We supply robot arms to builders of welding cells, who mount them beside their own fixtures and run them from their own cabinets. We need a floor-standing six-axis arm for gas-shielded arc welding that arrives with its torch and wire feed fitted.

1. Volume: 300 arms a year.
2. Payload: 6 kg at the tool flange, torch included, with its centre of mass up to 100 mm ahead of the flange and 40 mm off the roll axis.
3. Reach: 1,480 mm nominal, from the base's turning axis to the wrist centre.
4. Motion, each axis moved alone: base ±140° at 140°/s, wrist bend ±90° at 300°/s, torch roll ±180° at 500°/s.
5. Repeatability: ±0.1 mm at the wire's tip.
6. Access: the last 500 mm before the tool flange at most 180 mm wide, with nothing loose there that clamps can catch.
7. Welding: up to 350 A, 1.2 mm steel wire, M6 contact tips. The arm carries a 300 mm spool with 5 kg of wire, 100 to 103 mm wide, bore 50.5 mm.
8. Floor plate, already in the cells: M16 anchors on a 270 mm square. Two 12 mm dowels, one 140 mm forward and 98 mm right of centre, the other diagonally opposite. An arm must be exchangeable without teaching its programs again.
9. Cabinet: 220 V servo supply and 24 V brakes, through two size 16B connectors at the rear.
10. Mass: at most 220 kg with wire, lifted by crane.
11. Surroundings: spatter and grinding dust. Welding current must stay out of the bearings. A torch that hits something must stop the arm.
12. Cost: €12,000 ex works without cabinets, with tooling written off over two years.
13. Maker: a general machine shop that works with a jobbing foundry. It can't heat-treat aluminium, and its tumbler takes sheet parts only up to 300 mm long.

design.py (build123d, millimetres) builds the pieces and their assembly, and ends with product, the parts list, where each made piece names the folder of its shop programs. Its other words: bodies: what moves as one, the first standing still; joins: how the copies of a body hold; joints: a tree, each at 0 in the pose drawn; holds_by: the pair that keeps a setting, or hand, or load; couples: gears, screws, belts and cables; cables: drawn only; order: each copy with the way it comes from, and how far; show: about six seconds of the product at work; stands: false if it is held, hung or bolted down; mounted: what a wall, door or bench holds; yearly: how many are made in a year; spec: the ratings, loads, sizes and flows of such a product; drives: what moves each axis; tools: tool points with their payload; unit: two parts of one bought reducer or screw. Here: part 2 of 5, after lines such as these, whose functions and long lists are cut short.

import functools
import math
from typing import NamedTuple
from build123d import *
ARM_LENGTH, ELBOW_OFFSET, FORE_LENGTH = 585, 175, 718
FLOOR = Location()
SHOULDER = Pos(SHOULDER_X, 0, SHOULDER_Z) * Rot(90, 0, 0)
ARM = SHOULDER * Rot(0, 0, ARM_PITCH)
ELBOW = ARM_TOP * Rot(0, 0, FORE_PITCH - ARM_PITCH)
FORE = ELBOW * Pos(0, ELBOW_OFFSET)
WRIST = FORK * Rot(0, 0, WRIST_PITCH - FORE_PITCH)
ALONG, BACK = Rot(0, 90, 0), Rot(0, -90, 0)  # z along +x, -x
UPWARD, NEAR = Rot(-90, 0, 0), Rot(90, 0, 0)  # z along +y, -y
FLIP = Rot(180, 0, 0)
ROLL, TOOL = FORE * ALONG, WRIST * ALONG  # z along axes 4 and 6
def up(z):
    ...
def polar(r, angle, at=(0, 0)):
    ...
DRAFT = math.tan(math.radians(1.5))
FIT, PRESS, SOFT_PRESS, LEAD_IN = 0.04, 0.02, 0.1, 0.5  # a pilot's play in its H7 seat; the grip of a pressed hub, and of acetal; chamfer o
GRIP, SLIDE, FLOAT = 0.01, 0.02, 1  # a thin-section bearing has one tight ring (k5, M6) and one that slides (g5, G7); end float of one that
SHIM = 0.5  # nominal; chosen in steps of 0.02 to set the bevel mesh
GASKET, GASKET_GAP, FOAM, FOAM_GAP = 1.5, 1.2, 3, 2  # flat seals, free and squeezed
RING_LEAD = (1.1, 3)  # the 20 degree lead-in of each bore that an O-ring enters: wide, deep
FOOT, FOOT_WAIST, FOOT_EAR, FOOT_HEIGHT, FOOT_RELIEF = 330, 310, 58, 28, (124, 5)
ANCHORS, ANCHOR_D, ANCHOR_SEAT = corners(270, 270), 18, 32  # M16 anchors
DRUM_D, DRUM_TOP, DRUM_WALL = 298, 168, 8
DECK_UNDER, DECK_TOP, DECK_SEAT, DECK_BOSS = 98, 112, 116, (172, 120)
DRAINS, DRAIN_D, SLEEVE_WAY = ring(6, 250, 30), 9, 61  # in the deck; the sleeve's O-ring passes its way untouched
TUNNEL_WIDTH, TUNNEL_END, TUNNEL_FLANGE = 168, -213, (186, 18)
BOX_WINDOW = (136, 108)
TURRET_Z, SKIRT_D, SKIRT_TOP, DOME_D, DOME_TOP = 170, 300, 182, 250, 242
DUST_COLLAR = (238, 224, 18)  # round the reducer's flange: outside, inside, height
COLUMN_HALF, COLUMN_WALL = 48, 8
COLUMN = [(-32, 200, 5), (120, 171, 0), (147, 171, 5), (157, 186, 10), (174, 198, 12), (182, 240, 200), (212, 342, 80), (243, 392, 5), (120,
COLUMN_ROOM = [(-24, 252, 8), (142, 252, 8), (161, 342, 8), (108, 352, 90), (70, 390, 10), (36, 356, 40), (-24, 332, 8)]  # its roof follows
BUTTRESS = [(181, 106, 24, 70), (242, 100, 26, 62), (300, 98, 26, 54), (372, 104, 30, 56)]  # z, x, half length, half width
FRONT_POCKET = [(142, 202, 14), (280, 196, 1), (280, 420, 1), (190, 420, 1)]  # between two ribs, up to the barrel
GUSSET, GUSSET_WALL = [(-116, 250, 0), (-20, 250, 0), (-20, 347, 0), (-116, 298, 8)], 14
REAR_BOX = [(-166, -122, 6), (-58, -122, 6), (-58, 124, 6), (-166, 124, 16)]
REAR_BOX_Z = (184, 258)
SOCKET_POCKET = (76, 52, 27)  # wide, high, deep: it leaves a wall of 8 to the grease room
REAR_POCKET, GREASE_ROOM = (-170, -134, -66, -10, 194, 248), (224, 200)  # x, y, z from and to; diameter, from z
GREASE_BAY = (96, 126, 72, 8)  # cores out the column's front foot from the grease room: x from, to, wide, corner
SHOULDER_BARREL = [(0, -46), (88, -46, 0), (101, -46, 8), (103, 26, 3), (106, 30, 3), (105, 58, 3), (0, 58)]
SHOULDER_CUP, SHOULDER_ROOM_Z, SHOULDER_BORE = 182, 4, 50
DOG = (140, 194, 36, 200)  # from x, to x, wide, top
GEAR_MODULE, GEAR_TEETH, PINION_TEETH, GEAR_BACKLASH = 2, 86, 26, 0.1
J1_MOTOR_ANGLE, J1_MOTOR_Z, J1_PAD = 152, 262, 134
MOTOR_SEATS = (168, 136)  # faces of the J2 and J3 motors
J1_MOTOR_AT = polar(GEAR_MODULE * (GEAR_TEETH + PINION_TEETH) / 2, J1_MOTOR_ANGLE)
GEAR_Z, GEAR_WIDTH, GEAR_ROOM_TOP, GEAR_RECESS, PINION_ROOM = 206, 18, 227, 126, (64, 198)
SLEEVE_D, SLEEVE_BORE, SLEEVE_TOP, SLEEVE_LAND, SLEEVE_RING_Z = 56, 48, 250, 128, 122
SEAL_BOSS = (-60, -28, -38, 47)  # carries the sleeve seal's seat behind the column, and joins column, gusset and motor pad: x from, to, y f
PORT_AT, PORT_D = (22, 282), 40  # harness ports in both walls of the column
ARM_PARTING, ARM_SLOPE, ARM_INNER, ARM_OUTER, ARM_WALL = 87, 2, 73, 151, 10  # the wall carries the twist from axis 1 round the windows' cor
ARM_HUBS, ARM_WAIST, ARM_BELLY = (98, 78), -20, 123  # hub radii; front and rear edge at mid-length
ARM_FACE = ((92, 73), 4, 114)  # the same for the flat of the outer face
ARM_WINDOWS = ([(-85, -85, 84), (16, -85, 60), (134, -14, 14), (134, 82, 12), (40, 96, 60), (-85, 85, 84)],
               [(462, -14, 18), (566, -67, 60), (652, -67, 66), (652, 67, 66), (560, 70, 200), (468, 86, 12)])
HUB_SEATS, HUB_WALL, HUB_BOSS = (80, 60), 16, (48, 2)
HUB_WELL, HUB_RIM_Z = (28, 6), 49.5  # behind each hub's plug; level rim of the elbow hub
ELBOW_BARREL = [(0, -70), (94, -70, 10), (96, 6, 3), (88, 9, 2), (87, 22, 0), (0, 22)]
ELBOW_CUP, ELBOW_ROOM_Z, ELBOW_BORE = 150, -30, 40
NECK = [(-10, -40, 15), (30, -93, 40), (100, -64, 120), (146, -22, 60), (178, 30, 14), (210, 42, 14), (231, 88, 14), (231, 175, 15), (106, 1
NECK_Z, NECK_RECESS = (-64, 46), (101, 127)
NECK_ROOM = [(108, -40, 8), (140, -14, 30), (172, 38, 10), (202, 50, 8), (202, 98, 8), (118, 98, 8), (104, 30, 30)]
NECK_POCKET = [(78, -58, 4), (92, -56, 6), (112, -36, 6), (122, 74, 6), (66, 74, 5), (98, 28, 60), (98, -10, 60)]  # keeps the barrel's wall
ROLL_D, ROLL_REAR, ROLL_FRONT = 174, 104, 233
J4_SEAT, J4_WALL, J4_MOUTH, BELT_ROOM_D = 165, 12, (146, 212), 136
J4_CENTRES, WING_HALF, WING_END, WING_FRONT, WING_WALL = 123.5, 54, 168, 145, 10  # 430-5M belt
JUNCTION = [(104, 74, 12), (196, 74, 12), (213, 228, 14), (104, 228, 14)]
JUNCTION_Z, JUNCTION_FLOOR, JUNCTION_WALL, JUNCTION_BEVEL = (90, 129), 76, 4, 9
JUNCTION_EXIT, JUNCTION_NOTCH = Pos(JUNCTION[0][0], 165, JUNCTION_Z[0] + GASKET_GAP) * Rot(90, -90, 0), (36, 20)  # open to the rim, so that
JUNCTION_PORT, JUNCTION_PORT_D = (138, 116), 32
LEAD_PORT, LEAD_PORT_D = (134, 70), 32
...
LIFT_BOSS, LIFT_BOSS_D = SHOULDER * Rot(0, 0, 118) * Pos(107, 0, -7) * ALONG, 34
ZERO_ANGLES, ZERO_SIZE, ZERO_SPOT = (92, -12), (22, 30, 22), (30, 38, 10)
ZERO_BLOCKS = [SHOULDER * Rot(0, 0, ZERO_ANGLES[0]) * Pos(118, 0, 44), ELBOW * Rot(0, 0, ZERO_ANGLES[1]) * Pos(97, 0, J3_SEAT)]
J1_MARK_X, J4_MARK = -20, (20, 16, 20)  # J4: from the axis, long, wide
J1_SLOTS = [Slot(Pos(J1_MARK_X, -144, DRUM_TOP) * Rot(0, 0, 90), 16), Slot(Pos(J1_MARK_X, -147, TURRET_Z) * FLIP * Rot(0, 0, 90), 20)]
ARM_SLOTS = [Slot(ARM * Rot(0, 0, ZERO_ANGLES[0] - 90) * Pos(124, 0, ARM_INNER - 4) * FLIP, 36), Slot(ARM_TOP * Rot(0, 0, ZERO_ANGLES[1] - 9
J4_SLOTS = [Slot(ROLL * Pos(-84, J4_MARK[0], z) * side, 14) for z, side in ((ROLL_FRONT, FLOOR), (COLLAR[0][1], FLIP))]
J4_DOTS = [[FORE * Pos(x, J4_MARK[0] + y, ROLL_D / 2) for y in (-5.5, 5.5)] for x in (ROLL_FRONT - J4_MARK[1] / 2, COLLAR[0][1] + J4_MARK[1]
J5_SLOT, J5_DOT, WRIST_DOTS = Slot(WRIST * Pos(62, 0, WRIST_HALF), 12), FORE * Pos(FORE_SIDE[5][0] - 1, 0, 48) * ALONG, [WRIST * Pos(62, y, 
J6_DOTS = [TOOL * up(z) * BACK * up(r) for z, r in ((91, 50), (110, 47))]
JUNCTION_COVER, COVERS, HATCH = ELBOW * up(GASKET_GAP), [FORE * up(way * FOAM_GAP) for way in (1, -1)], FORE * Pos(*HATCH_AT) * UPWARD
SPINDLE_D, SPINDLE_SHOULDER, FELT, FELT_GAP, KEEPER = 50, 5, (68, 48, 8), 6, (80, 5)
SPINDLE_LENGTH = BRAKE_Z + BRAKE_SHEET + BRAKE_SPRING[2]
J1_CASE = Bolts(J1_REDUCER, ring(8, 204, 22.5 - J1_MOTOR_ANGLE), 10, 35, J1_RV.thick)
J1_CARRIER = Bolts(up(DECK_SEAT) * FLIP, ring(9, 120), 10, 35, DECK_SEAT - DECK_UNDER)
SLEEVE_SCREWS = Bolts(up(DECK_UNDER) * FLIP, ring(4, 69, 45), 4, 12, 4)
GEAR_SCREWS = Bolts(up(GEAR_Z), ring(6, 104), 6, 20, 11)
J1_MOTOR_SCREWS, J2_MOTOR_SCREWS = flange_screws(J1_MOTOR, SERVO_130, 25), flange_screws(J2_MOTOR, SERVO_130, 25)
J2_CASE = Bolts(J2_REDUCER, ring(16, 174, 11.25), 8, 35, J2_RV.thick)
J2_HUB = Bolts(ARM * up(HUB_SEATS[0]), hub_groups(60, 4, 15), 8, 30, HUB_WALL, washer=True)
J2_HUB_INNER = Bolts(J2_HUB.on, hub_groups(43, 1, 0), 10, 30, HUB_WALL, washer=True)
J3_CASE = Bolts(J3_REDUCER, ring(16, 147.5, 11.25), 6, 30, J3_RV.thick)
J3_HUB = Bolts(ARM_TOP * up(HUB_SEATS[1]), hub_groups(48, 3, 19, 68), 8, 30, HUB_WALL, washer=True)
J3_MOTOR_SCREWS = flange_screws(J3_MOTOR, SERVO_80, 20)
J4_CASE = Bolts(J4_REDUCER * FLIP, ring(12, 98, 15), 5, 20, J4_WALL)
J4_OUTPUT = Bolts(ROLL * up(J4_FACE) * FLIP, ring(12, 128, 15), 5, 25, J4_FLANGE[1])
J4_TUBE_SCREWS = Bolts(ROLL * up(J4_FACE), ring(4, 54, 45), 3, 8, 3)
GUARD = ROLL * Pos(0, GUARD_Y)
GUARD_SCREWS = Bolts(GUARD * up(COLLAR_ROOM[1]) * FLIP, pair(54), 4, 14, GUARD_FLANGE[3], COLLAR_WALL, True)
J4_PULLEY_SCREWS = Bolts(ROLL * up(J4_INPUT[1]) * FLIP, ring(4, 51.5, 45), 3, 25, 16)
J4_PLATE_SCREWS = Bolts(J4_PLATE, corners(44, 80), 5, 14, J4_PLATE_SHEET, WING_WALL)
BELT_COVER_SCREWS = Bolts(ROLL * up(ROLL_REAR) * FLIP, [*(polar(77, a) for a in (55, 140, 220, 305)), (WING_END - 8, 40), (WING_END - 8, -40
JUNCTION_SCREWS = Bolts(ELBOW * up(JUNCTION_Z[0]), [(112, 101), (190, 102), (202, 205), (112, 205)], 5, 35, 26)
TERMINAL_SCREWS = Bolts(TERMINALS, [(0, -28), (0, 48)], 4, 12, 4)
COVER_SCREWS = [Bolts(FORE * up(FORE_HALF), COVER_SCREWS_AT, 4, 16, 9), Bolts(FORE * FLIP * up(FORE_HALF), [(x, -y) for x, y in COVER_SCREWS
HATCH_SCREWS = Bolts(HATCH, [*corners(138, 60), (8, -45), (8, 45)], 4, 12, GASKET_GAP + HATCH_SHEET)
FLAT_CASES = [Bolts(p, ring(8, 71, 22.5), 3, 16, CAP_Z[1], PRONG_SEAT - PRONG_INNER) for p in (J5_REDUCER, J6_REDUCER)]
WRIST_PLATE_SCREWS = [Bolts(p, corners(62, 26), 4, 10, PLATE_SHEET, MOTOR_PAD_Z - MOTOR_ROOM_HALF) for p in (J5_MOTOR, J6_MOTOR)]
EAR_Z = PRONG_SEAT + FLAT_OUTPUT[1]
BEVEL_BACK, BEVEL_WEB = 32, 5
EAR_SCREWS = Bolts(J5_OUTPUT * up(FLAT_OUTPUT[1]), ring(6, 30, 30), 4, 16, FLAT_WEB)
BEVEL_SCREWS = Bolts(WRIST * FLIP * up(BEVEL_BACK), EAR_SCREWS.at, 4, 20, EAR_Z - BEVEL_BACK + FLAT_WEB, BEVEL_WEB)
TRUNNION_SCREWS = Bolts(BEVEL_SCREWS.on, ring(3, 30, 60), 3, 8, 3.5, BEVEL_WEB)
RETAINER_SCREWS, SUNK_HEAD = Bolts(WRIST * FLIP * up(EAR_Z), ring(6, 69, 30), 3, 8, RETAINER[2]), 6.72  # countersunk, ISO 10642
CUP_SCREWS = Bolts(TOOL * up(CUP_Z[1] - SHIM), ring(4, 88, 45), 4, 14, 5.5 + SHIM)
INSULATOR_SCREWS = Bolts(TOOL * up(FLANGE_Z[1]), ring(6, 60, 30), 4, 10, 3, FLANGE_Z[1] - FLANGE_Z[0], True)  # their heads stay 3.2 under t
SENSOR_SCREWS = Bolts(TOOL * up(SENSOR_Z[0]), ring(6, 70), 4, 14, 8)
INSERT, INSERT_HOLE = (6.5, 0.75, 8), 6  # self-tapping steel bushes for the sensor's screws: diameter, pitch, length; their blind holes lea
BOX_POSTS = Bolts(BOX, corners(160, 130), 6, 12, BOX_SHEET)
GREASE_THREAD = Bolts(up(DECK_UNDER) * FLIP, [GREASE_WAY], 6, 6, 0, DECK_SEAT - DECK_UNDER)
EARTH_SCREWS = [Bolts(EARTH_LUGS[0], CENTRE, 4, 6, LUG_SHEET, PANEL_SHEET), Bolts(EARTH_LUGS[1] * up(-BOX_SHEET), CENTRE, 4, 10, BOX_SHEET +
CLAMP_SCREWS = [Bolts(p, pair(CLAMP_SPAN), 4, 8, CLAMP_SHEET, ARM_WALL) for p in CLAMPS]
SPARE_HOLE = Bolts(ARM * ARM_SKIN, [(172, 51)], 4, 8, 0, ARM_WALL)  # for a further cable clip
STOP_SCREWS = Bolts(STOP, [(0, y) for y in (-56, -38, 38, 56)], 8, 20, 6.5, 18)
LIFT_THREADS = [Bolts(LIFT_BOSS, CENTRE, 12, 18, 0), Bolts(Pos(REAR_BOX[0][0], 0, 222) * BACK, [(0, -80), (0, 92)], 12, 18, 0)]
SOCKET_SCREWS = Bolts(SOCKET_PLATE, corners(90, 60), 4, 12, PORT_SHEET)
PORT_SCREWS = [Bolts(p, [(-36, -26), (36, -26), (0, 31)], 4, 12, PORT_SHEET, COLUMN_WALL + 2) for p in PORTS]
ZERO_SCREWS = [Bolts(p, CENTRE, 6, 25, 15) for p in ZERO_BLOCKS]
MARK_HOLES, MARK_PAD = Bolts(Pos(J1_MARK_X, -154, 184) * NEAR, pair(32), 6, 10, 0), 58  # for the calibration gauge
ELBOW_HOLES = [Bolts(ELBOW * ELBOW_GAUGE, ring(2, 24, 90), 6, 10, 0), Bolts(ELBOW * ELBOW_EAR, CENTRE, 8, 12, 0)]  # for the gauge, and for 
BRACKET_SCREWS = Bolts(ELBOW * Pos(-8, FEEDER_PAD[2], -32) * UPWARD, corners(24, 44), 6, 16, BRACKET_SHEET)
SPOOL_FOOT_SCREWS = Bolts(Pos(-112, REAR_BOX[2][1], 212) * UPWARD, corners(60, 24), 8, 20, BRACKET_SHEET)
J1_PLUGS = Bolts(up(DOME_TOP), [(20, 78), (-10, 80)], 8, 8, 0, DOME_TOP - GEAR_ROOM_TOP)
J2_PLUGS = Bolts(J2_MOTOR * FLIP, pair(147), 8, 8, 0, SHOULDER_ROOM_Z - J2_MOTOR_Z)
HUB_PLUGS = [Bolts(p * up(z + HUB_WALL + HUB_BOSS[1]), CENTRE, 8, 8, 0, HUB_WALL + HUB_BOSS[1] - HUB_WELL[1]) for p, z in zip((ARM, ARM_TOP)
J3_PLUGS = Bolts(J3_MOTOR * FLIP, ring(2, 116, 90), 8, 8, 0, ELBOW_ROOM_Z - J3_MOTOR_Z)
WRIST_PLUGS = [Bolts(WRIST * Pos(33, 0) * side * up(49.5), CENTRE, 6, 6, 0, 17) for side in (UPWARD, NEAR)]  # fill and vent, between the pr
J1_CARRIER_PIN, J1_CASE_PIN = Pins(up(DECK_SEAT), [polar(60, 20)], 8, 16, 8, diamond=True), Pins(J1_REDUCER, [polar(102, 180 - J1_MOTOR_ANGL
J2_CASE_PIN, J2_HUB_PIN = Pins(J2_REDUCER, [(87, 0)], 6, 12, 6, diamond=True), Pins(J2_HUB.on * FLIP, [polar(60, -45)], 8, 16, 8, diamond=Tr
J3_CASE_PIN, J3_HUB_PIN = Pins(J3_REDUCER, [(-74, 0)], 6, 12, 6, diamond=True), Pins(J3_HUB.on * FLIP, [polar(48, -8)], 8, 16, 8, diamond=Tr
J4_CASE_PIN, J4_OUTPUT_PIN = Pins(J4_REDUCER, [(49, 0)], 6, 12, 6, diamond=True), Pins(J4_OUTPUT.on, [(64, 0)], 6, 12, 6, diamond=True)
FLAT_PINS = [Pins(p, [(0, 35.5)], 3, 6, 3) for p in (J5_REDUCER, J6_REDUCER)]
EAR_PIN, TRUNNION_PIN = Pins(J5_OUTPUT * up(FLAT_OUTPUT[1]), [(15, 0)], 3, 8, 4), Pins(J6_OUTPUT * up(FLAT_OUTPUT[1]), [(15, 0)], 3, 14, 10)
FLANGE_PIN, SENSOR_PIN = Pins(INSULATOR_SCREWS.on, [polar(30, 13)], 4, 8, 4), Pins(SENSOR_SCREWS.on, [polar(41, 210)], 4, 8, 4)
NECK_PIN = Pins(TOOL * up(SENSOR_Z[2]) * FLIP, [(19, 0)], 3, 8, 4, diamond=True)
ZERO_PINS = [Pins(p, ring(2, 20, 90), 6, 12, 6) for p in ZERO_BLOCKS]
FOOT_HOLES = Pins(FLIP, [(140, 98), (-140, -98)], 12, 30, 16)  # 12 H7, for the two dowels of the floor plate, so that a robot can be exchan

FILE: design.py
# ================================================================ castings
@functools.cache
def base_body():
    a, b, c = FOOT / 2, FOOT_WAIST / 2, FOOT / 2 - FOOT_EAR
    ear = [(b, c - 8, 6), (a, c, 6), (a, a, 16), (c, a, 6), (c - 8, b, 6)]
    foot = [(*polar(math.hypot(x, y), math.degrees(math.atan2(y, x)) + 90 * k), r) for k in range(4) for x, y, r in ear]
    lean = (DRUM_TOP - FOOT_HEIGHT) * DRAFT
    with BuildPart() as part:
        add(softened(foot, 0, FOOT_HEIGHT, r1=2))
        spin([(0, 2), (DRUM_D / 2 + lean, 2), (DRUM_D / 2 + lean - 0.6, FOOT_HEIGHT), (DRUM_D / 2, DRUM_TOP), (0, DRUM_TOP)])
        add(softened(span(TUNNEL_END + 10, -60, -TUNNEL_WIDTH / 2 - lean, TUNNEL_WIDTH / 2 + lean), 0, DRUM_TOP))
        add(softened(span(TUNNEL_END - 6, TUNNEL_END + TUNNEL_FLANGE[1] + lean, -TUNNEL_FLANGE[0] / 2 - lean, TUNNEL_FLANGE[0] / 2 + lean, 7), 0, DRUM_TOP))
        inner = DRUM_D / 2 - DRUM_WALL
        spin([(DECK_BOSS[0] / 2, DECK_BOSS[1], 0), (DECK_BOSS[0] / 2 + 4, DECK_TOP, 4), (inner - 2, DECK_TOP, 6), (inner, DRUM_TOP + 1), (0, DRUM_TOP + 1), (0, DECK_BOSS[1])], mode=Mode.SUBTRACT)
    return part.part


@functools.cache
def base_room():
    """The cable room under the deck, and the tunnel to the connector box."""
    with BuildPart() as part:
        inner = DRUM_D / 2 - DRUM_WALL
        spin([(0, -1), (inner + 2, -1), (inner, DECK_UNDER + 3, 10), (78, DECK_UNDER + 3, 4), (74, DECK_UNDER), (0, DECK_UNDER)])
        prism(oblong(*BOX_WINDOW, 10, (0, -4)), -52, 12, BOX)
        prism(oblong(BOX_WINDOW[0], 70, 10, (0, -23)), -110, -40, BOX)
    return part.part


def make_base():
    with BuildPart() as part:
        add(base_body())
        add(base_room(), mode=Mode.SUBTRACT)
        prism(oblong(FOOT_RELIEF[0], FOOT + 20), -1, FOOT_RELIEF[1], mode=Mode.SUBTRACT)
        prism(oblong(300, 300), 0, 20, BOX, Mode.SUBTRACT)
        seat(J1_RV.carrier, DECK_BOSS[1], DECK_SEAT)
        bore(SLEEVE_WAY, DECK_UNDER, DECK_SEAT)
        bore(DRAIN_D, DECK_UNDER - 6, DECK_TOP + 4, DRAINS)
        bore(ANCHOR_D, 0, FOOT_HEIGHT, ANCHORS)
        bore(ANCHOR_SEAT, FOOT_HEIGHT - 2, FOOT_HEIGHT + 1, ANCHORS)
        prism(oblong(STOP_FOOT[0] + STOP_PLAY, STOP_FOOT[1] + STOP_PLAY, STOP_CORNER), 0, STOP_SUNK + 1, STOP, Mode.SUBTRACT)
        mark(J1_SLOTS[0])
        ream([J1_CARRIER_PIN, FOOT_HOLES])
        clear(J1_CARRIER)
        tap([SLEEVE_SCREWS, BOX_POSTS, EARTH_SCREWS[1], STOP_SCREWS, GREASE_THREAD])
    return part.part


def shoulder_lug(mode=Mode.ADD):
    length, thick, z0, z1 = SHOULDER_LUG
    prism(span(-length / 2, length / 2, BUFFER_SHEET, BUFFER_SHEET + thick, 4), z0, z1, SHOULDER_STOP, mode)


@functools.cache
def turret_body():
    with BuildPart() as part:
        spin([(0, TURRET_Z), (SKIRT_D / 2, TURRET_Z), (SKIRT_D / 2, SKIRT_TOP - 1, 3), (DOME_D / 2, SKIRT_TOP + 1, 5), (DOME_D / 2 - 2, DOME_TOP, 22), (0, DOME_TOP)])
        spin(span(DUST_COLLAR[1] / 2, DUST_COLLAR[0] / 2, TURRET_Z - DUST_COLLAR[2], TURRET_Z + 1))
        add(softened([p if p[2] else (*p[:2], 5) for p in COLUMN], -COLUMN_HALF, COLUMN_HALF, 3, 3, NEAR, 0))
        add(Solid.make_loft([Pos(x, 0, z) * Rot(0, 0, 90) * Wire.make_ellipse(b, a) for z, x, a, b in BUTTRESS]))
        add(softened(FRONT_POCKET, -COLUMN_HALF + 10, COLUMN_HALF - 10, 0, 0, NEAR, 0), mode=Mode.SUBTRACT)
        prism(GUSSET, COLUMN_HALF - GUSSET_WALL - 1, COLUMN_HALF - 1, NEAR)
        spin(SHOULDER_BARREL, SHOULDER)
        spin([(0, -60), (SHOULDER_CUP / 2 + 2, -60), (SHOULDER_CUP / 2, J2_MOTOR_Z + 2, 4), (MOTOR_SEATS[0] / 2, J2_MOTOR_Z + 2), (MOTOR_SEATS[0] / 2, J2_MOTOR_Z), (0, J2_MOTOR_Z)], SHOULDER, Mode.SUBTRACT)
        prism(REAR_BOX, *REAR_BOX_Z)
        prism(oblong(J1_PAD, J1_PAD - 4, 14, J1_MOTOR_AT), REAR_BOX_Z[0] + 4, J1_MOTOR_Z)
        prism(span(*SEAL_BOSS), DOME_TOP, J1_MOTOR_Z)
        prism(span(*DOG[:2], -DOG[2] / 2, DOG[2] / 2, 4), TURRET_Z, DOG[3])
        prism(oblong(MARK_PAD, 2 * (MARK_HOLES.on.position.Z - TURRET_Z), 3), -30, 0, MARK_HOLES.on)
        prism(span(-22, ZERO_SIZE[0] / 2, -ZERO_SIZE[1] / 2, ZERO_SIZE[1] / 2, 4), -20, 0, ZERO_BLOCKS[0])
        shoulder_lug()
        prism(span(*FRONT_LUG, BUFFER_SHEET, BUFFER_SHEET + SHOULDER_LUG[1], 4), *SHOULDER_LUG[2:], FRONT_STOP)
        prism(span(*FRONT_ROOT[:2], BUFFER_SHEET, BUFFER_SHEET + SHOULDER_LUG[1]), *FRONT_ROOT[2:], FRONT_STOP)
        rod(LIFT_BOSS_D, -10, 0, on=LIFT_BOSS)
        for port in PORTS:
            prism(PORT_PLATE, -6, 0, port)
    return part.part


@functools.cache
def turret_room():
    """The harness room in the column with its ports, and the pockets of the rear box, and the gear room."""
    with BuildPart() as part:
        add(softened(COLUMN_ROOM, -COLUMN_HALF + COLUMN_WALL, COLUMN_HALF - COLUMN_WALL, 4, 4, NEAR, 0))
        shoulder_lug(Mode.SUBTRACT)
        rod(PORT_D, -COLUMN_HALF - 6, COLUMN_HALF + 6, [PORT_AT], NEAR)
        prism(oblong(*SOCKET_POCKET[:2], 12), -SOCKET_POCKET[2], 4, SOCKET_PLATE)
        prism(span(*REAR_POCKET[2:], 10), *REAR_POCKET[:2], Rot(90, 90, 0))
        spin([(0, GREASE_ROOM[1] - 4), (GREASE_ROOM[0] / 2 - 24, GREASE_ROOM[1] - 4), (GREASE_ROOM[0] / 2, GREASE_ROOM[1], 4), (GREASE_ROOM[0] / 2, GEAR_ROOM_TOP, 12), (62, GEAR_ROOM_TOP), (60, GEAR_ROOM_TOP - 2), (0, GEAR_ROOM_TOP - 2)])
        prism(span(*GREASE_BAY[:2], GREASE_ROOM[1], GEAR_ROOM_TOP, GREASE_BAY[3]), -GREASE_BAY[2] / 2, GREASE_BAY[2] / 2, NEAR)
    return part.part


GEAR_BEARING_TOP = GEAR_ROOM_TOP + GEAR_BEARING[2]
GEAR_SEAT_TOP, GEAR_RELIEF = GEAR_BEARING_TOP + FLOAT / 2, (84, 1.5)  # the relief keeps the turret off the inner ring and the cage
SLEEVE_SEAL_TOP = GEAR_SEAT_TOP + GEAR_RELIEF[1] + SLEEVE_SEAL[2]
SLEEVE_WAY_TOP = COLUMN_ROOM[0][1] + 6  # bored into the fillet of the column's floor, so that the harness bears on the liner alone


def make_turret():
    with BuildPart() as part:
        add(turret_body())
        add(turret_room(), mode=Mode.SUBTRACT)
        # axis 1: reducer pilot and gear room, centre gear bearing, sleeve seal, motor seat
        seat(J1_RV.pilot, TURRET_Z, GREASE_ROOM[1], lead=RING_LEAD)
        bore(GEAR_RECESS, GEAR_ROOM_TOP - 3, GEAR_ROOM_TOP)
        seat(GEAR_BEARING[1] + SLIDE, GEAR_ROOM_TOP, GEAR_SEAT_TOP)
        bore(GEAR_RELIEF[0], GEAR_SEAT_TOP, GEAR_SEAT_TOP + GEAR_RELIEF[1])
        seat(SLEEVE_SEAL[1], GEAR_SEAT_TOP + GEAR_RELIEF[1], SLEEVE_SEAL_TOP)
        bore(SLEEVE_D + 2, SLEEVE_SEAL_TOP, SLEEVE_WAY_TOP)
        motor_seat(SERVO_130, J1_MOTOR)
        bore(PINION_ROOM[0], PINION_ROOM[1], J1_MOTOR_Z, [J1_MOTOR_AT])
        # axis 2
        bore(J2_RV.flange + 2, J2_SEAT, 70, on=SHOULDER)
        seat(J2_RV.pilot, J2_SEAT, SHOULDER_ROOM_Z, SHOULDER, RING_LEAD)
        motor_seat(SERVO_130, J2_MOTOR)
        bore(SHOULDER_BORE, J2_MOTOR_Z, SHOULDER_ROOM_Z, on=SHOULDER)
        mark(J1_SLOTS[1])
        ream([J1_CASE_PIN, J2_CASE_PIN, ZERO_PINS[0]])
        tap([J1_CASE, J1_MOTOR_SCREWS, J1_PLUGS, J2_CASE, J2_MOTOR_SCREWS, J2_PLUGS, SOCKET_SCREWS, *PORT_SCREWS, ZERO_SCREWS[0], MARK_HOLES, *LIFT_THREADS, SPOOL_FOOT_SCREWS])
    return part.part


def arm_outline(hubs, waist, belly, inset=0):
    """Two hubs, joined by a hollow arc in front and a full arc behind, both tangent to them."""
    def flank(edge, way):
        low, high = 10, 1e5
        for _ in range(60):
            r = (low + high) / 2
            a, b = (math.sqrt(max((r + way * h) ** 2 - (r - edge) ** 2, 0)) for h in hubs)
            low, high = (r, high) if a + b < ARM_LENGTH else (low, r)
        centre = Vector(a, edge - r)
        ends = [Vector(x, 0) + (centre - Vector(x, 0)).normalized() * (way * (h - inset)) for x, h in zip((0, ARM_LENGTH), hubs)]
        return ends[0], Vector(a, edge + way * inset), ends[1]
    front, rear = flank(waist, 1), flank(belly, -1)
    arcs = [front, (front[2], Vector(ARM_LENGTH + hubs[1] - inset, 0), rear[2]), rear[::-1], (rear[0], Vector(inset - hubs[0], 0), front[0])]
    return Wire([Edge.make_three_point_arc(*arc) for arc in arcs])


def arm_section(z, inset, face=False):
    return up(z) * Rot(0, ARM_SLOPE, 0) * (arm_outline(*ARM_FACE, inset) if face else arm_outline(ARM_HUBS, ARM_WAIST, ARM_BELLY, inset))


@functools.cache
def arm_body():
    widest = up(ARM_PARTING) * arm_outline(ARM_HUBS, ARM_WAIST, ARM_BELLY)
    with BuildPart() as part:
        add(Solid.make_loft([arm_section(ARM_INNER, 4), arm_section(ARM_INNER + 3, 1.2), widest, arm_section(ARM_OUTER - 17, 1.8), arm_section(ARM_OUTER - 1.5, -3, True), arm_section(ARM_OUTER, 0, True)], ruled=True))
        spin([(0, HUB_RIM_Z), (ARM_HUBS[1] - 5, HUB_RIM_Z), (ARM_HUBS[1] - 4, HUB_SEATS[1]), (0, HUB_SEATS[1])], Pos(ARM_LENGTH, 0))
        for x, z in zip((0, ARM_LENGTH), HUB_SEATS):
            spin([(0, z - 12), (HUB_WELL[0] / 2 + 2, z - 12), (HUB_WELL[0] / 2, z + HUB_WELL[1], 3), (0, z + HUB_WELL[1])], Pos(x, 0), Mode.SUBTRACT)
    return part.part


@functools.cache
def arm_room():
    """The hollow that the conduit runs through, open to the outside over both hubs."""
    with BuildPart() as part:
        add(Solid.make_loft([arm_section(ARM_INNER + ARM_WALL, ARM_WALL + 5), arm_section(ARM_INNER + ARM_WALL + 4, ARM_WALL + 1), arm_section(ARM_OUTER - 20, ARM_WALL + 2), arm_section(ARM_OUTER - ARM_WALL, ARM_WALL - 3, True)], ruled=True))
        for window, z in zip(ARM_WINDOWS, HUB_SEATS):
            prism(window, z + HUB_WALL + 10, ARM_OUTER + 30)
        for x, z, r in zip((0, ARM_LENGTH), HUB_SEATS, ARM_HUBS):
            spin([(0, z - 20), (r + 8, z - 20), (r - 3, z + HUB_WALL), (HUB_BOSS[0] / 2, z + HUB_WALL), (HUB_BOSS[0] / 2, z + HUB_WALL + HUB_BOSS[1]), (0, z + HUB_WALL + HUB_BOSS[1])], Pos(x, 0), Mode.SUBTRACT)
    return part.part


def make_lower_arm():
    with BuildPart() as part:
        add(arm_body())
        add(arm_room(), mode=Mode.SUBTRACT)
        for x, z, reducer in zip((0, ARM_LENGTH), HUB_SEATS, (J2_RV, J3_RV)):
            bore(reducer.carrier + 14, z - 20, z - 4, [(x, 0)])
            seat(reducer.carrier, z - 4, z, Pos(x, 0))
        for slot in ARM_SLOTS:
            mark(slot, ARM)
        ream([J2_HUB_PIN, J3_HUB_PIN], ARM)
        clear([J2_HUB, J2_HUB_INNER, J3_HUB], ARM)
        tap([*CLAMP_SCREWS, SPARE_HOLE, *HUB_PLUGS], ARM)
    return part.part


ROLL_IN_ELBOW = Pos(0, ELBOW_OFFSET) * ALONG


def wing(inset=0):
    return span(0, WING_END - inset, -WING_HALF + inset, WING_HALF - inset, 22 - inset / 2)


@functools.cache
def elbow_body():
    with BuildPart() as part:
        add(softened(NECK, *NECK_Z, 9, 9, parting=0))
        spin([(0, J3_SEAT - 14), (NECK_RECESS[0], J3_SEAT - 14), (NECK_RECESS[1], NECK_Z[1] + 1), (0, NECK_Z[1] + 1)], mode=Mode.SUBTRACT)
        spin(ELBOW_BARREL)
        add(Solid.make_loft([(up(z) * outline(points)).outer_wire() for points, z in zip(CHEEK, (NECK_Z[1] - 2, CHEEK[2]))], ruled=True))
        prism(oblong(*ELBOW_GAUGE_PAD[:2], 4), -ELBOW_GAUGE_PAD[2], 0, ELBOW_GAUGE)
        spin([(0, -30), (ELBOW_EAR_D / 2, -30, 8), (ELBOW_EAR_D / 2, 0, 1), (0, 0)], ELBOW_EAR)
        spin([(0, ROLL_REAR), (ROLL_D / 2 - 1, ROLL_REAR), (ROLL_D / 2 - 3, ROLL_FRONT - 12, 4), (ROLL_D / 2, ROLL_FRONT - 8, 3), (ROLL_D / 2, ROLL_FRONT), (0, ROLL_FRONT)], ROLL_IN_ELBOW)
        prism(wing(), ROLL_REAR, WING_FRONT, ROLL_IN_ELBOW)
        prism(JUNCTION, NECK_Z[1] - 10, JUNCTION_Z[0])
        prism(span(-FOLD_LUG[0] / 2, FOLD_LUG[0] / 2, BUFFER_SHEET, BUFFER_SHEET + FOLD_LUG[1], 4), *FOLD_LUG[2:], ELBOW.inverse() * FOLD_STOP)
        prism(span(FEEDER_PAD[0], FEEDER_PAD[1], 60, FEEDER_PAD[2], 4), *FEEDER_PAD[3:])
        spin([(0, -80), (ELBOW_CUP / 2 + 2, -80), (ELBOW_CUP / 2, J3_MOTOR_Z + 2, 4), (MOTOR_SEATS[1] / 2, J3_MOTOR_Z + 2), (MOTOR_SEATS[1] / 2, J3_MOTOR_Z), (0, J3_MOTOR_Z)], mode=Mode.SUBTRACT)
        prism(span(-16, ZERO_SIZE[0] / 2, -ZERO_SIZE[1] / 2, ZERO_SIZE[1] / 2, 4), -24, 0, ELBOW.inverse() * ZERO_BLOCKS[1])
        prism(oblong(*J4_MARK[1:], 3, (ROLL_FRONT - J4_MARK[1] / 2, ELBOW_OFFSET + J4_MARK[0])), 70, ROLL_D / 2)  # zero mark of axis 4
    return part.part


def bossed(points, screws, inset, d):
    """The inside of a wall, less a boss round each screw."""
    face = outline(points, inset).cut(*[Face(Wire.make_circle(d / 2, Plane((x, y, 0)))) for x, y in screws])
    return max(face.faces(), key=lambda f: f.area)

@functools.cache
def elbow_room():
    """The belt room, the hollow neck and the well under the junction cover."""
    with BuildPart() as part:
        rod(BELT_ROOM_D, ROLL_REAR - 4, J4_SEAT - J4_WALL, on=ROLL_IN_ELBOW)
        prism(span(40, WING_END - 15, -WING_HALF + 8, WING_HALF - 8, 14), ROLL_REAR - 4, WING_FRONT - WING_WALL, ROLL_IN_ELBOW)
        prism(oblong(SERVO_60.pilot + 6, SERVO_60.pilot, 24, (J4_CENTRES, 0)), WING_FRONT - WING_WALL - 1, WING_FRONT + 4, ROLL_IN_ELBOW)
        add(softened(NECK_ROOM, NECK_Z[0] + 8, 6, 4, 4))
        prism(NECK_POCKET, NECK_Z[0] + 10, -2)
        prism(span(128, 178, 82, 104, 8), 0, JUNCTION_Z[0])
        prism([(134, 8, 6), (152, 8, 6), (170, 42, 6), (196, 52, 6), (196, 94, 8), (116, 94, 8), (116, 62, 6)], 0, NECK_Z[1] - 9)
        extrude(up(JUNCTION_FLOOR) * bossed(JUNCTION, JUNCTION_SCREWS.at, 7, 14), amount=20, dir=(0, 0, 1))
        rod(LEAD_PORT_D, NECK_Z[0] - 4, NECK_Z[0] + 12, [LEAD_PORT])
    return part.part


def make_elbow_housing():
    with BuildPart() as part:
        add(elbow_body())
        add(elbow_room(), mode=Mode.SUBTRACT)
        # axis 3
        seat(J3_RV.pilot, J3_SEAT, ELBOW_ROOM_Z, lead=RING_LEAD)
        motor_seat(SERVO_80, up(J3_MOTOR_Z))
        bore(ELBOW_BORE, J3_MOTOR_Z, ELBOW_ROOM_Z)
        # axis 4
        bore(J4_MOUTH[0], J4_MOUTH[1], ROLL_FRONT, on=ROLL_IN_ELBOW)
        seat(J4_BODY, J4_MOUTH[1], J4_SEAT, ROLL_IN_ELBOW)
        bore(J4_INPUT[0] + 6, J4_SEAT - J4_WALL, J4_SEAT, on=ROLL_IN_ELBOW)
        prism(oblong(*ZERO_SPOT), 0, 10, ELBOW.inverse() * ZERO_BLOCKS[1], Mode.SUBTRACT)
        mark(J4_SLOTS[0], ELBOW)
        dot(J4_DOTS[0], ELBOW)
        ream([J3_CASE_PIN, J4_CASE_PIN, ZERO_PINS[1]], ELBOW)
        clear(J4_CASE, ELBOW)
        tap([J3_CASE, J3_MOTOR_SCREWS, J3_PLUGS, J4_PLATE_SCREWS, BELT_COVER_SCREWS, JUNCTION_SCREWS, TERMINAL_SCREWS, EARTH_SCREWS[2], BRACKET_SCREWS, ZERO_SCREWS[1], *ELBOW_HOLES], ELBOW)
    return part.part


def cover_room(points, screws, z0, z1, inset, boss, bevel=5):
    """The drafted inside of a cast cover."""
    with BuildPart() as part:
        add(tiered(points, [(z0 - 3, inset - 3 * DRAFT), (z1 - bevel, inset + (z1 - z0) * DRAFT), (z1, inset + bevel)]))
        for x, y in screws:
            spin([(0, z0 - 4), (boss / 2 - 0.2, z0 - 4), (boss / 2 + (z1 - z0) * DRAFT, z1 + 1), (0, z1 + 1)], Pos(x, y), Mode.SUBTRACT)
    return max(part.solids(), key=lambda s: s.volume)


def junction_shell(stock=0):
    low, top = JUNCTION_Z
    with BuildPart() as part:
        add(tiered(JUNCTION, [(low - stock, -stock * DRAFT), (top - JUNCTION_BEVEL, (top - low - JUNCTION_BEVEL) * DRAFT), (top, JUNCTION_BEVEL + 1)]))
        spin([(0, top - JUNCTION_BEVEL), (29, top - JUNCTION_BEVEL), (27, top + 5), (0, top + 5)], Pos(*JUNCTION_PORT))
        add(cover_room(JUNCTION, JUNCTION_SCREWS.at, low, top - JUNCTION_WALL, JUNCTION_WALL + 0.5, 14, JUNCTION_BEVEL - 2), mode=Mode.SUBTRACT)
    return part.part


def make_junction_cover():
    with BuildPart() as part:
        add(junction_shell())
        bore(JUNCTION_PORT_D, JUNCTION_Z[0], JUNCTION_Z[1] + 6, [JUNCTION_PORT])
        prism(span(-JUNCTION_NOTCH[0] / 2, JUNCTION_NOTCH[0] / 2, -1, JUNCTION_NOTCH[1]), -8, 2, up(-GASKET_GAP) * JUNCTION_EXIT, Mode.SUBTRACT)
        clear(JUNCTION_SCREWS, JUNCTION_COVER, 20)
    return part.part


@functools.cache
def forearm_body():
    with BuildPart() as part:
        add(softened(FORE_SIDE, -FORE_HALF, FORE_HALF, parting=0))
        spin(COLLAR, ALONG)
        for side in (FLOOR, FLIP):
            prism(span(FORE_SIDE[0][0] - 1, FORE_LENGTH, -ROLL_D, ROLL_D), FORE_HALF, ROLL_D, side, Mode.SUBTRACT)
        prism(oblong(*J4_MARK[1:], 3, (COLLAR[0][1] + J4_MARK[1] / 2, J4_MARK[0])), 70, ROLL_D / 2)  # zero mark of axis 4
        prism(oblong(*HATCH_SIZE), -14, 0, FORE.inverse() * HATCH)
    return part.part


@functools.cache
def forearm_room():
    """The belt trays, the motor room with its hatch, the collar's hollow, the cable channel and the gap of the fork."""
    with BuildPart() as part:
        tray = bossed(FORE_SIDE, COVER_SCREWS_AT, FORE_RIM, 11)
        for way, motor in zip((1, -1), WRIST_MOTORS_AT):
            extrude(up(way * PRONG_SEAT) * tray, amount=FORE_HALF, dir=(0, 0, way))
            prism(oblong(*MOTOR_WINDOW, 5, motor), -PRONG_SEAT - 1, PRONG_SEAT + 1)
        prism(MOTOR_ROOM, -MOTOR_ROOM_HALF, MOTOR_ROOM_HALF)
        prism(oblong(HATCH_OPENING, 2 * MOTOR_ROOM_HALF, 4), -24, 4, FORE.inverse() * HATCH)
        spin([(0, COLLAR[0][1] - 4), (COLLAR_ROOM[0] / 2, COLLAR[0][1] - 4), (COLLAR_ROOM[0] / 2 - 1, COLLAR_ROOM[1], 3), (0, COLLAR_ROOM[1])], ALONG)
        prism(CHANNEL, -CHANNEL_HALF, CHANNEL_HALF)
        prism(GAP_START, -PRONG_INNER, PRONG_INNER)
    return part.part


def make_forearm():
    with BuildPart() as part:
        add(forearm_body())
        add(forearm_room(), mode=Mode.SUBTRACT)
        seat(J4_FLANGE[0], COLLAR[0][1], J4_FACE, ALONG)
        for side in (FLOOR, FLIP):
            seat(FLAT_BODY, PRONG_SEAT, PRONG_INNER - 1, Pos(FORE_LENGTH, 0) * side)
        for motor in (J5_MOTOR, J6_MOTOR):
            prism(oblong(*MOTOR_PAD), 0, PRONG_SEAT - MOTOR_PAD_Z, FORE.inverse() * motor, Mode.SUBTRACT)
        bore(GUARD_SEAT, COLLAR_ROOM[1], COLLAR_END + 1, [(0, GUARD_Y)], ALONG)
        bore(SENSOR_PORT[2], COLLAR_ROOM[1], COLLAR_END + 1, [SENSOR_PORT[:2]], ALONG)
        bore(MOTOR_PORT_D, COLLAR_ROOM[1], COLLAR_END + 1, [(0, MOTOR_PORT_Y)], ALONG)
        mark(J4_SLOTS[1], FORE)
        dot([*J4_DOTS[1], J5_DOT], FORE)
        ream([J4_OUTPUT_PIN, *FLAT_PINS], FORE)
        tap([J4_OUTPUT, GUARD_SCREWS, *COVER_SCREWS, HATCH_SCREWS, *FLAT_CASES, *WRIST_PLATE_SCREWS], FORE)
    return part.part


def cover_shell(stock=0):
    edge = FORE_HALF * DRAFT
    with BuildPart() as part:
        add(tiered(FORE_SIDE, [(FORE_HALF - stock, edge - stock * DRAFT), (COVER_TOP - 8, edge + 0.4), (COVER_TOP - 2, edge + 4), (COVER_TOP, edge + 10)]))
        add(cover_room(FORE_SIDE, COVER_SCREWS_AT, FORE_HALF, COVER_TOP - COVER_WALL, edge + COVER_WALL, 11), mode=Mode.SUBTRACT)
    return part.part


@functools.cache
def make_near_cover():
    with BuildPart() as part:
        add(cover_shell())
        clear(COVER_SCREWS[0], COVERS[0], COVER_TOP - FORE_HALF)
    return part.part


def make_far_cover():
    with BuildPart() as part:
        add(make_near_cover())
        mirror(about=Plane.XY, mode=Mode.REPLACE)
    return part.part


@functools.cache
def wrist_body():
    with BuildPart() as part:
        spin(WRIST_BODY, ALONG)
        rod(2 * WRIST_EAR, -WRIST_HALF, WRIST_HALF)
        for side in (FLOOR, FLIP):
            prism([(-60, WRIST_HALF), (WRIST_FLAT_END - 4, WRIST_HALF, 6), (WRIST_FLAT_END + 12, 60), (-60, 60)], -60, 60, side * NEAR, Mode.SUBTRACT)
    return part.part


def cable_slot():
    """The torch cable's way between the ears."""
    with BuildPart() as part:
        prism(span(-2 * WRIST_EAR, WRIST_MOUTH, *CABLE_SLOT, 3), -60, 60, NEAR)
    return part.part


def make_wrist_housing():
    with BuildPart() as part:
        add(wrist_body())
        add(cable_slot(), mode=Mode.SUBTRACT)
        # axis 6: cup seat, grease room, rear seal
        seat(CUP_D, WRIST_BODY[-1][1], CUP_Z[0] - 1, ALONG, RING_LEAD)
        bore(WRIST_ROOM, WRIST_FLOOR, CUP_Z[0], on=ALONG)
        seat(REAR_SEAL[1], WRIST_FLOOR, REAR_SEAL_Z, ALONG)
        bore(REAR_SEAL[0] + 2, WRIST_MOUTH - 2, REAR_SEAL_Z, on=ALONG)
        # the driven ear
        bore(FLAT_OUTPUT[0] + 1, EAR_Z, WRIST_HALF)
        seat(FLAT_SPIGOT[0], EAR_Z, EAR_Z - FLAT_SPIGOT[1] - 1)
        # the bearing ear, with the pinion's pocket
        bore(RETAINER[0] + 1, EAR_Z, WRIST_HALF, on=FLIP)
        seat(EAR_BEARING[1] + SLIDE, EAR_Z, EAR_Z - EAR_BEARING[2], FLIP)
        bore(*PINION_WAY, EAR_Z, on=FLIP)
        spin(span(PINION_TRACK[0] / 2, PINION_WAY[0] / 2, PINION_TRACK[1], PINION_WAY[1]), FLIP, Mode.SUBTRACT)
        mark(J5_SLOT, WRIST)
        dot(WRIST_DOTS, WRIST)
        ream(EAR_PIN, WRIST)
        tap([EAR_SCREWS, RETAINER_SCREWS, CUP_SCREWS, *WRIST_PLUGS], WRIST)
    return part.part


# ================================================================ gears, pulleys and other turned pieces
def flank(module, teeth, backlash):
    """One side of an involute tooth, root to tip: (radius, half angle in degrees)."""
    pitch, pressure = module * teeth / 2, math.radians(20)
    base, root, tip = pitch * math.cos(pressure), pitch - 1.25 * module, pitch + module
    involute = lambda r: math.tan(a := math.acos(min(base / r, 1))) - a
    half = (math.pi * module / 2 - backlash) / (2 * pitch) + involute(pitch)
    return [(r, math.degrees(half - involute(r))) for r in (root, (root + pitch) / 2, pitch, tip)]


def toothed(module, teeth, backlash=GEAR_BACKLASH):
    """The face of a spur gear, with a tooth on +x."""
    side, edges = flank(module, teeth, backlash), []
    for k in range(teeth):
        a, after = 360 * k / teeth, 360 * (k + 1) / teeth
        rise, fall = [polar(r, a - h) for r, h in side], [polar(r, a + h) for r, h in side[::-1]]
        edges += [Edge.make_spline([Vector(*p) for p in rise]), Edge.make_line(rise[-1], fall[0]), Edge.make_spline([Vector(*p) for p in fall]), Edge.make_line(fall[-1], polar(side[0][0], after - side[0][1]))]
    return Face(Wire(edges))


KEY_PLAY = 0.2


def key_top(shaft):
    """A DIN 6885 key stands this far from the axis."""
    return shaft[0] / 2 + 0.4 * shaft[2]


def keyway(shaft, z0, z1):
    prism(span(0, key_top(shaft) + KEY_PLAY, -shaft[2] / 2, shaft[2] / 2), z0, z1, mode=Mode.SUBTRACT)


GEAR_PLACE, J1_ROTOR = up(GEAR_Z) * Rot(0, 0, J1_MOTOR_ANGLE + 180 / GEAR_TEETH), J1_MOTOR * Rot(0, 0, -J1_MOTOR_ANGLE)
GEAR_SPIGOT = (76, 3)
CENTRE_GEAR = Turned(steps(0, (GEAR_MODULE * (GEAR_TEETH + 2), GEAR_WIDTH), (75, GEAR_ROOM_TOP - GEAR_Z), (GEAR_BEARING[0] + GRIP, GEAR_BEARING_TOP - GEAR_Z)), steps(0, GEAR_SPIGOT, (J1_RV.hole, GEAR_BEARING_TOP - GEAR_Z)))
PINION_Z, PINION_HUB, PINION_SET = (16, 36, SERVO_130.shaft[1]), 42, (26, 6, 8)  # set screw: place, thread, length
PINION = Turned(steps(PINION_Z[0], (PINION_HUB, PINION_Z[1]), (GEAR_MODULE * (PINION_TEETH + 2), PINION_Z[2])), steps(PINION_Z[0], (SERVO_130.shaft[0], PINION_Z[2])))


def spur_gear(blank, teeth, z0, z1):
    spin(blank.section())
    gaps = Face(Wire.make_circle(GEAR_MODULE * (teeth / 2 + 2)), [toothed(GEAR_MODULE, teeth).outer_wire()])
    extrude(up(z0) * gaps, amount=z1 - z0, dir=(0, 0, 1), mode=Mode.SUBTRACT)


def make_centre_gear():
    with BuildPart() as part:
        spur_gear(CENTRE_GEAR, GEAR_TEETH, 0, GEAR_WIDTH)
        clear(GEAR_SCREWS, GEAR_PLACE, GEAR_WIDTH - GEAR_SCREWS.grip)
    return part.part


def make_pinion():
    with BuildPart() as part:
        spur_gear(PINION, PINION_TEETH, *PINION_Z[1:])
        keyway(SERVO_130.shaft, PINION_Z[0], PINION_Z[2])
        bore(PINION_SET[1], 0, PINION_HUB, on=up(PINION_SET[0]) * ALONG)
    return part.part


def pulley_d(teeth):
    return round(teeth * BELT_PITCH / math.pi - 1.14, 2)


class Pulley(NamedTuple):
    """The flange is at z = 0."""
    teeth: int
    flange: float
    length: float
    inside: list
    shaft: tuple = None
    set_screw: tuple = None  # thread, length

    @property
    def blank(self):
        return Turned(steps(0, (round(pulley_d(self.teeth)) + 4, self.flange), (pulley_d(self.teeth), self.length)), self.inside, 0.3)

    @property
    def set_at(self):
        return up((self.flange + self.length) / 2) * ALONG


GROOVE_R, GROOVE_TIP, GROOVE_DEPTH, COG = 1.6, 0.5, 2.1, 3  # HTD 5M: the groove's root and tip radii and depth; the belt's tooth
WRIST_PULLEY = Pulley(WRIST_TEETH, 1.2, 12, steps(0, (SERVO_40.shaft[0], 12)), SERVO_40.shaft, (3, 6))
J4_MOTOR_PULLEY = Pulley(J4_TEETH[0], 2, 14, steps(0, (SERVO_60.shaft[0], 14)), SERVO_60.shaft, (3, 6))
J4_PULLEY = Pulley(J4_TEETH[1], 7, 18, steps(0, (J4_INPUT[0], 2), (J4_BORE, 18)))
J4_PULLEY_PLACE = ROLL * up(J4_INPUT[1] + 2) * FLIP
J4_MOTOR_PULLEY_PLACE = J4_MOTOR * up(SERVO_60.shaft[1]) * FLIP
WRIST_PULLEY_PLACES = [place for motor, reducer in ((J5_MOTOR, J5_REDUCER), (J6_MOTOR, J6_REDUCER))
                       for place in (motor * up(PULLEY_Z - MOTOR_PAD_Z), reducer * up(PULLEY_Z - PRONG_SEAT + WRIST_PULLEY.length) * FLIP)]


def groove_centres(teeth):
    """The centres of a groove's root arc, on +x, and of the tip arc on its left."""
    r = pulley_d(teeth) / 2
    root, tip = r - GROOVE_DEPTH + GROOVE_R, r - GROOVE_TIP
    return Vector(root, 0), Vector(*polar(tip, math.degrees(math.acos((root ** 2 + tip ** 2 - (GROOVE_R + GROOVE_TIP) ** 2) / (2 * root * tip)))))


def groove_face(teeth):
    root, tip = groove_centres(teeth)
    inward, outward = (root - tip).normalized(), tip.normalized()
    left = [tip + way.normalized() * GROOVE_TIP for way in (inward, inward + outward, outward)] + [tip + outward * 2]
    right = [Vector(p.X, -p.Y) for p in left]
    return Face(Wire([Edge.make_three_point_arc(right[0], root - (GROOVE_R, 0), left[0]), Edge.make_three_point_arc(*left[:3]), Edge.make_three_point_arc(*right[:3]),
                      Edge.make_line(*left[2:]), Edge.make_line(*right[2:]), Edge.make_line(left[3], right[3])]))


def pulley(size):
    with BuildPart() as part:
        spin(size.blank.section())
        groove = up(size.flange) * Solid.extrude(groove_face(size.teeth), (0, 0, size.length))
        with PolarLocations(0, size.teeth):
            add(groove, mode=Mode.SUBTRACT)
        if size.shaft:
            keyway(size.shaft, 0, size.length)
            bore(size.set_screw[0], 0, pulley_d(size.teeth), on=size.set_at)
        else:
            clear(J4_PULLEY_SCREWS, J4_PULLEY_PLACE)
    return part.part


def make_wrist_pulley():
    return pulley(WRIST_PULLEY)


def make_j4_motor_pulley():
    return pulley(J4_MOTOR_PULLEY)


def make_j4_pulley():
    return pulley(J4_PULLEY)


SLEEVE = Turned(steps(DECK_UNDER - SLEEVE_SCREWS.grip, (78, DECK_UNDER), (J1_RV.hole - FIT, SLEEVE_LAND), (J1_RV.hole - FIT, SLEEVE_LAND + 3, SLEEVE_D - FIT), (SLEEVE_D - FIT, SLEEVE_TOP)), steps(DECK_UNDER - SLEEVE_SCREWS.grip, (SLEEVE_BORE, SLEEVE_TOP)), 1)
LINER_BORE, LINER_LENGTH, LINER_LIP = 44, 77, (54, 3)  # one from each end of the sleeve: acetal, with a bell mouth for the harness to turn in
SLEEVE_LINER = Turned(steps(-LINER_LENGTH, (SLEEVE_BORE + SOFT_PRESS, 0), LINER_LIP), steps(-LINER_LENGTH, (LINER_BORE, -4), (LINER_BORE, 0, LINER_BORE + 2), (LINER_BORE + 2, LINER_LIP[1], LINER_LIP[0] - 3)))
LINERS = [up(SLEEVE_TOP), up(DECK_UNDER - SLEEVE_SCREWS.grip) * FLIP]
J4_TUBE_BORE = 40
J4_TUBE = Turned(steps(ROLL_REAR - 6, (J4_BORE - 1, J4_FACE - 6), (J4_BORE - FIT, J4_FACE), (64, J4_FACE + J4_TUBE_SCREWS.grip)), steps(ROLL_REAR - 6, (J4_TUBE_BORE, J4_FACE + J4_TUBE_SCREWS.grip)))
BEVEL_SEAT, BEVEL_KEY, KEY_SUNK = (45, 27, 36), (4, 4, 8), 2.4  # the wheel's seat: diameter, from, to; its key, DIN 6885 C: wide, high, long
BEVEL_KEY_AT = up(BEVEL_SEAT[2] - 0.5) * ALONG * up(BEVEL_SEAT[0] / 2 - KEY_SUNK)
LOCK_NUT, NUT_RELIEF = (48, 1, 58, 6), (46.4, 1.5)  # thread, pitch, outside, height; it clamps both inner rings on their spacer, which preloads the pair
NUT_THREAD_END = CUP_Z[0] + 0.5
# The ear bearing's inner ring is clamped between the trunnion's shoulder and the J6 output, its outer ring in the wrist housing: pinion and wheel are located in one casting,
# and the two prongs are tied together through the wrist
TRUNNION = Turned(steps(BEVEL_BACK + SHIM, (FLAT_OUTPUT[0], EAR_Z - EAR_BEARING[2]), (EAR_BEARING[0] + GRIP, EAR_Z)), steps(BEVEL_BACK + SHIM, (FLAT_SPIGOT[0], EAR_Z)), 0.3)
INPUT_CAP = Turned(steps(CAP_Z[0], (FLAT_BORE - SLIDE, FLAT_FLANGE[1]), (FLAT_FLANGE[0], CAP_Z[1]), (CAP_HUB, CAP_Z[2])),
                   steps(CAP_Z[0], (CAP_RELIEF[0], INPUT_BEARING_Z, CAP_RELIEF[1]), (INPUT_BEARING[1] + SLIDE, INPUT_BEARING_Z + INPUT_BEARING[2] + CAP_FLOAT), (CAP_LIP, CAP_Z[2])), 0.3)
TOOL_BEARINGS_Z = (CUP_Z[0], CUP_Z[1] - 1 - TOOL_BEARING[2])
BEARING_CUP = Turned(steps(CUP_Z[0], (CUP_D - FIT, CUP_Z[1]), (100, CUP_Z[2])),
                     steps(CUP_Z[0], (TOOL_BEARING[1] - GRIP, CUP_Z[0] + TOOL_BEARING[2]), (61, TOOL_BEARINGS_Z[1]), (TOOL_BEARING[1] - GRIP, CUP_Z[2] - FRONT_SEAL[2]), (FRONT_SEAL[1], CUP_Z[2])))
BEARING_SPACER = Turned(steps(CUP_Z[0] + TOOL_BEARING[2], (54, TOOL_BEARINGS_Z[1])), steps(CUP_Z[0] + TOOL_BEARING[2], (TOOL_BEARING[0] + 0.1, TOOL_BEARINGS_Z[1])), 0.3)
TOOL_FLANGE = Turned(steps(WRIST_MOUTH - 1, (REAR_SEAL[0], BEVEL_SEAT[1]), (BEVEL_SEAT[0] + PRESS, BEVEL_SEAT[2]), (LOCK_NUT[0], NUT_THREAD_END), (TOOL_BEARING[0] - SLIDE, CUP_Z[1] - 1),
                           (FRONT_SEAL[0], FLANGE_Z[0]), (FLANGE_D - FIT, FLANGE_Z[1])),
                     steps(WRIST_MOUTH - 1, (TOOL_BORE + 2, WRIST_MOUTH + 1, TOOL_BORE + 0.6), (TOOL_BORE + 0.6, WRIST_MOUTH + 4, TOOL_BORE), (TOOL_BORE, FLANGE_Z[1])))
INSULATOR = Turned(steps(FLANGE_Z[1] - 4, (94, SENSOR_Z[0]), (SENSOR_PILOT[0] - FIT, SENSOR_Z[0] + SENSOR_PILOT[1])),
                   steps(FLANGE_Z[1] - 4, (FLANGE_D, FLANGE_Z[1]), (TOOL_BORE, SENSOR_Z[0] + SENSOR_PILOT[1])))
SPOOL_SPINDLE = Turned(steps(0, (65, SPINDLE_SHOULDER), (SPINDLE_D, SPINDLE_LENGTH)))


class Tube(NamedTuple):
    """One tube of the swan neck: it starts on axis 6 and ends this far past the foot of the nozzle's lock nut."""
    d: float
    wall: float
    start: float
    end: float


# The conductor carries current, gas and wire; its sleeve keeps the current off jacket, nozzle and torch body
CONDUCTOR, NECK_SLEEVE, JACKET = Tube(12, 2, 203, 30), Tube(13, 0.5, 204, 29), Tube(16, 1.5, 276, 24)
STUD, NOZZLE_THREAD, TIP_THREAD = (9, 1, 9), (16, 1, 14), (6, 9)  # diameter, pitch, length; diameter, length
TORCH_SHANK, TORCH_END, TORCH_PIN, TORCH_PIN_SEAT, TORCH_PIN_FLOOR = 207, 298, (6, 20), 6.2, 13  # the set screw enters the shank and holds the neck in
TORCH_PIN_AT = up(SENSOR_Z[2] - 9) * UPWARD
TORCH_BODY = Turned(steps(TORCH_SHANK, (SENSOR_BORE - FIT, SENSOR_Z[2]), (47, SENSOR_Z[2] + 12), (47, 284, 35), (35, 292), (35, TORCH_END, 24)),
                    steps(TORCH_SHANK, (NECK_SLEEVE.d + 0.5, JACKET.start), (JACKET.d + 0.1, TORCH_END)))
HOLDER_START, HOLDER_SHOULDER, HOLDER_END, STUD_RELIEF = CONDUCTOR.end - STUD[2], CONDUCTOR.end + 4, 72, (7.6, 1.5)
GAS_WAY, LINER_D, GAS_HOLES = 5, 3.5, (2, 50)  # the gas flows round the liner, and out by four holes: diameter, place
HOLDER_FLATS = (8, 55, 61, 3)  # for the spanner that tightens the holder, and holds it while the tip is changed: across, from, to, radius of the run-outs
TIP_HOLDER = Turned(steps(HOLDER_START, (STUD[0], CONDUCTOR.end), (CONDUCTOR.d, HOLDER_SHOULDER), (10, HOLDER_END)), edge=0.3)
NOZZLE_END, NOZZLE_STEP, NOZZLE_BORE = NUT_LENGTH + NOZZLE_LENGTH, 38, NOZZLE_THREAD[0] - NOZZLE_THREAD[1]
NOZZLE_NUT = Turned(steps(0, (NUT_D, NUT_LENGTH)), steps(0, (NOZZLE_BORE, NUT_LENGTH)))
NOZZLE = Turned(steps(NUT_LENGTH, (NOZZLE_D, NOZZLE_END)), steps(NUT_LENGTH, (NOZZLE_BORE, NOZZLE_STEP), (NOZZLE_BORE, NOZZLE_STEP + 1, 14), (14, NOZZLE_END)), 0.3)
NOZZLE_BUSH = Turned(steps(JACKET.end, (NOZZLE_BORE - 0.1, NOZZLE_STEP)), steps(JACKET.end, (NECK_SLEEVE.d + 0.1, HOLDER_SHOULDER + 0.5), (10.1, NOZZLE_STEP)), 0.2)


def turned(shape, cleared=(), tapped=(), place=FLOOR, sunk=0, groove=None, reamed=(), slipped=(), dots=()):
    with BuildPart() as part:
        spin(shape.section())
        if groove:
            ring_groove(*groove)
        dot(dots, place)
        ream(reamed, place)
        slip(slipped, place)
        clear(cleared, place, sunk)
        tap(tapped, place)
    return part.part


def make_cable_sleeve():
    return turned(SLEEVE, [SLEEVE_SCREWS], groove=(J1_RV.hole, SLEEVE_RING_Z))


def make_sleeve_liner():
    return turned(SLEEVE_LINER)


def make_j4_tube():
    return turned(J4_TUBE, [J4_TUBE_SCREWS], place=ROLL)


def make_cable_guard():
    """A tube with round lips and a bell mouth toward the fork; its flange is screwed to the forearm."""
    r, inside, spigot, wall = GUARD_D / 2, GUARD_BORE / 2, (GUARD_SEAT - GUARD_PLAY) / 2, COLLAR_ROOM[1]
    with BuildPart() as part:
        prism(oblong(*GUARD_FLANGE[:3]), wall - GUARD_FLANGE[3], wall)
        bore(GUARD_D, wall - GUARD_FLANGE[3], wall)
        spin([(inside, GUARD_START, 0.7), (r, GUARD_START, 0.7), (r, wall), (spigot, wall), (spigot, COLLAR_END, 0.5), (spigot - 1.5, COLLAR_END, 0.8), (inside, COLLAR_END - 7, 20)])
        clear(GUARD_SCREWS, GUARD)
    return part.part


def make_bearing_spacer():
    return turned(BEARING_SPACER)

def make_trunnion():
    return turned(TRUNNION, [BEVEL_SCREWS, TRUNNION_SCREWS], place=WRIST * FLIP, sunk=4, reamed=[TRUNNION_PIN])


def make_input_cap():
    return turned(INPUT_CAP, FLAT_CASES[:1], place=J5_REDUCER)


def key_outline(length):
    half = BEVEL_KEY[0] / 2
    return [(0, -half, half), (length, -half, 0), (length, half, 0), (0, half, half)]


def make_bearing_cup():
    return turned(BEARING_CUP, [CUP_SCREWS], place=TOOL, sunk=5, groove=(CUP_D, CUP_RING_Z), dots=J6_DOTS[:1])


def make_tool_flange():
    """The hollow flange for torch mounts: an 80 h8 pilot, six M4 on 60 and a 4 H7 pin hole."""
    with BuildPart() as part:
        spin(TOOL_FLANGE.section())
        spin(span(NUT_RELIEF[0] / 2, TOOL_BEARING[0], NUT_THREAD_END - NUT_RELIEF[1], NUT_THREAD_END), mode=Mode.SUBTRACT)
        ream(FLANGE_PIN, TOOL)
        tap(INSULATOR_SCREWS, TOOL)
        prism(key_outline(BEVEL_KEY[2] + 2), 0, BEVEL_KEY[1], BEVEL_KEY_AT, Mode.SUBTRACT)
    return part.part


def make_insulator():
    with BuildPart() as part:
        add(turned(INSULATOR, [INSULATOR_SCREWS], place=TOOL, sunk=9, reamed=[SENSOR_PIN], slipped=[FLANGE_PIN], dots=J6_DOTS[1:]))
        bore(INSERT_HOLE, SENSOR_Z[0] - INSERT[2], SENSOR_Z[0], SENSOR_SCREWS.at)
    return part.part


def make_torch_body():
    with BuildPart() as part:
        spin(TORCH_BODY.section())
        bore(TORCH_PIN_SEAT, TORCH_PIN_FLOOR, SENSOR_BORE, on=TORCH_PIN_AT)
        ream(NECK_PIN, TOOL)
    return part.part
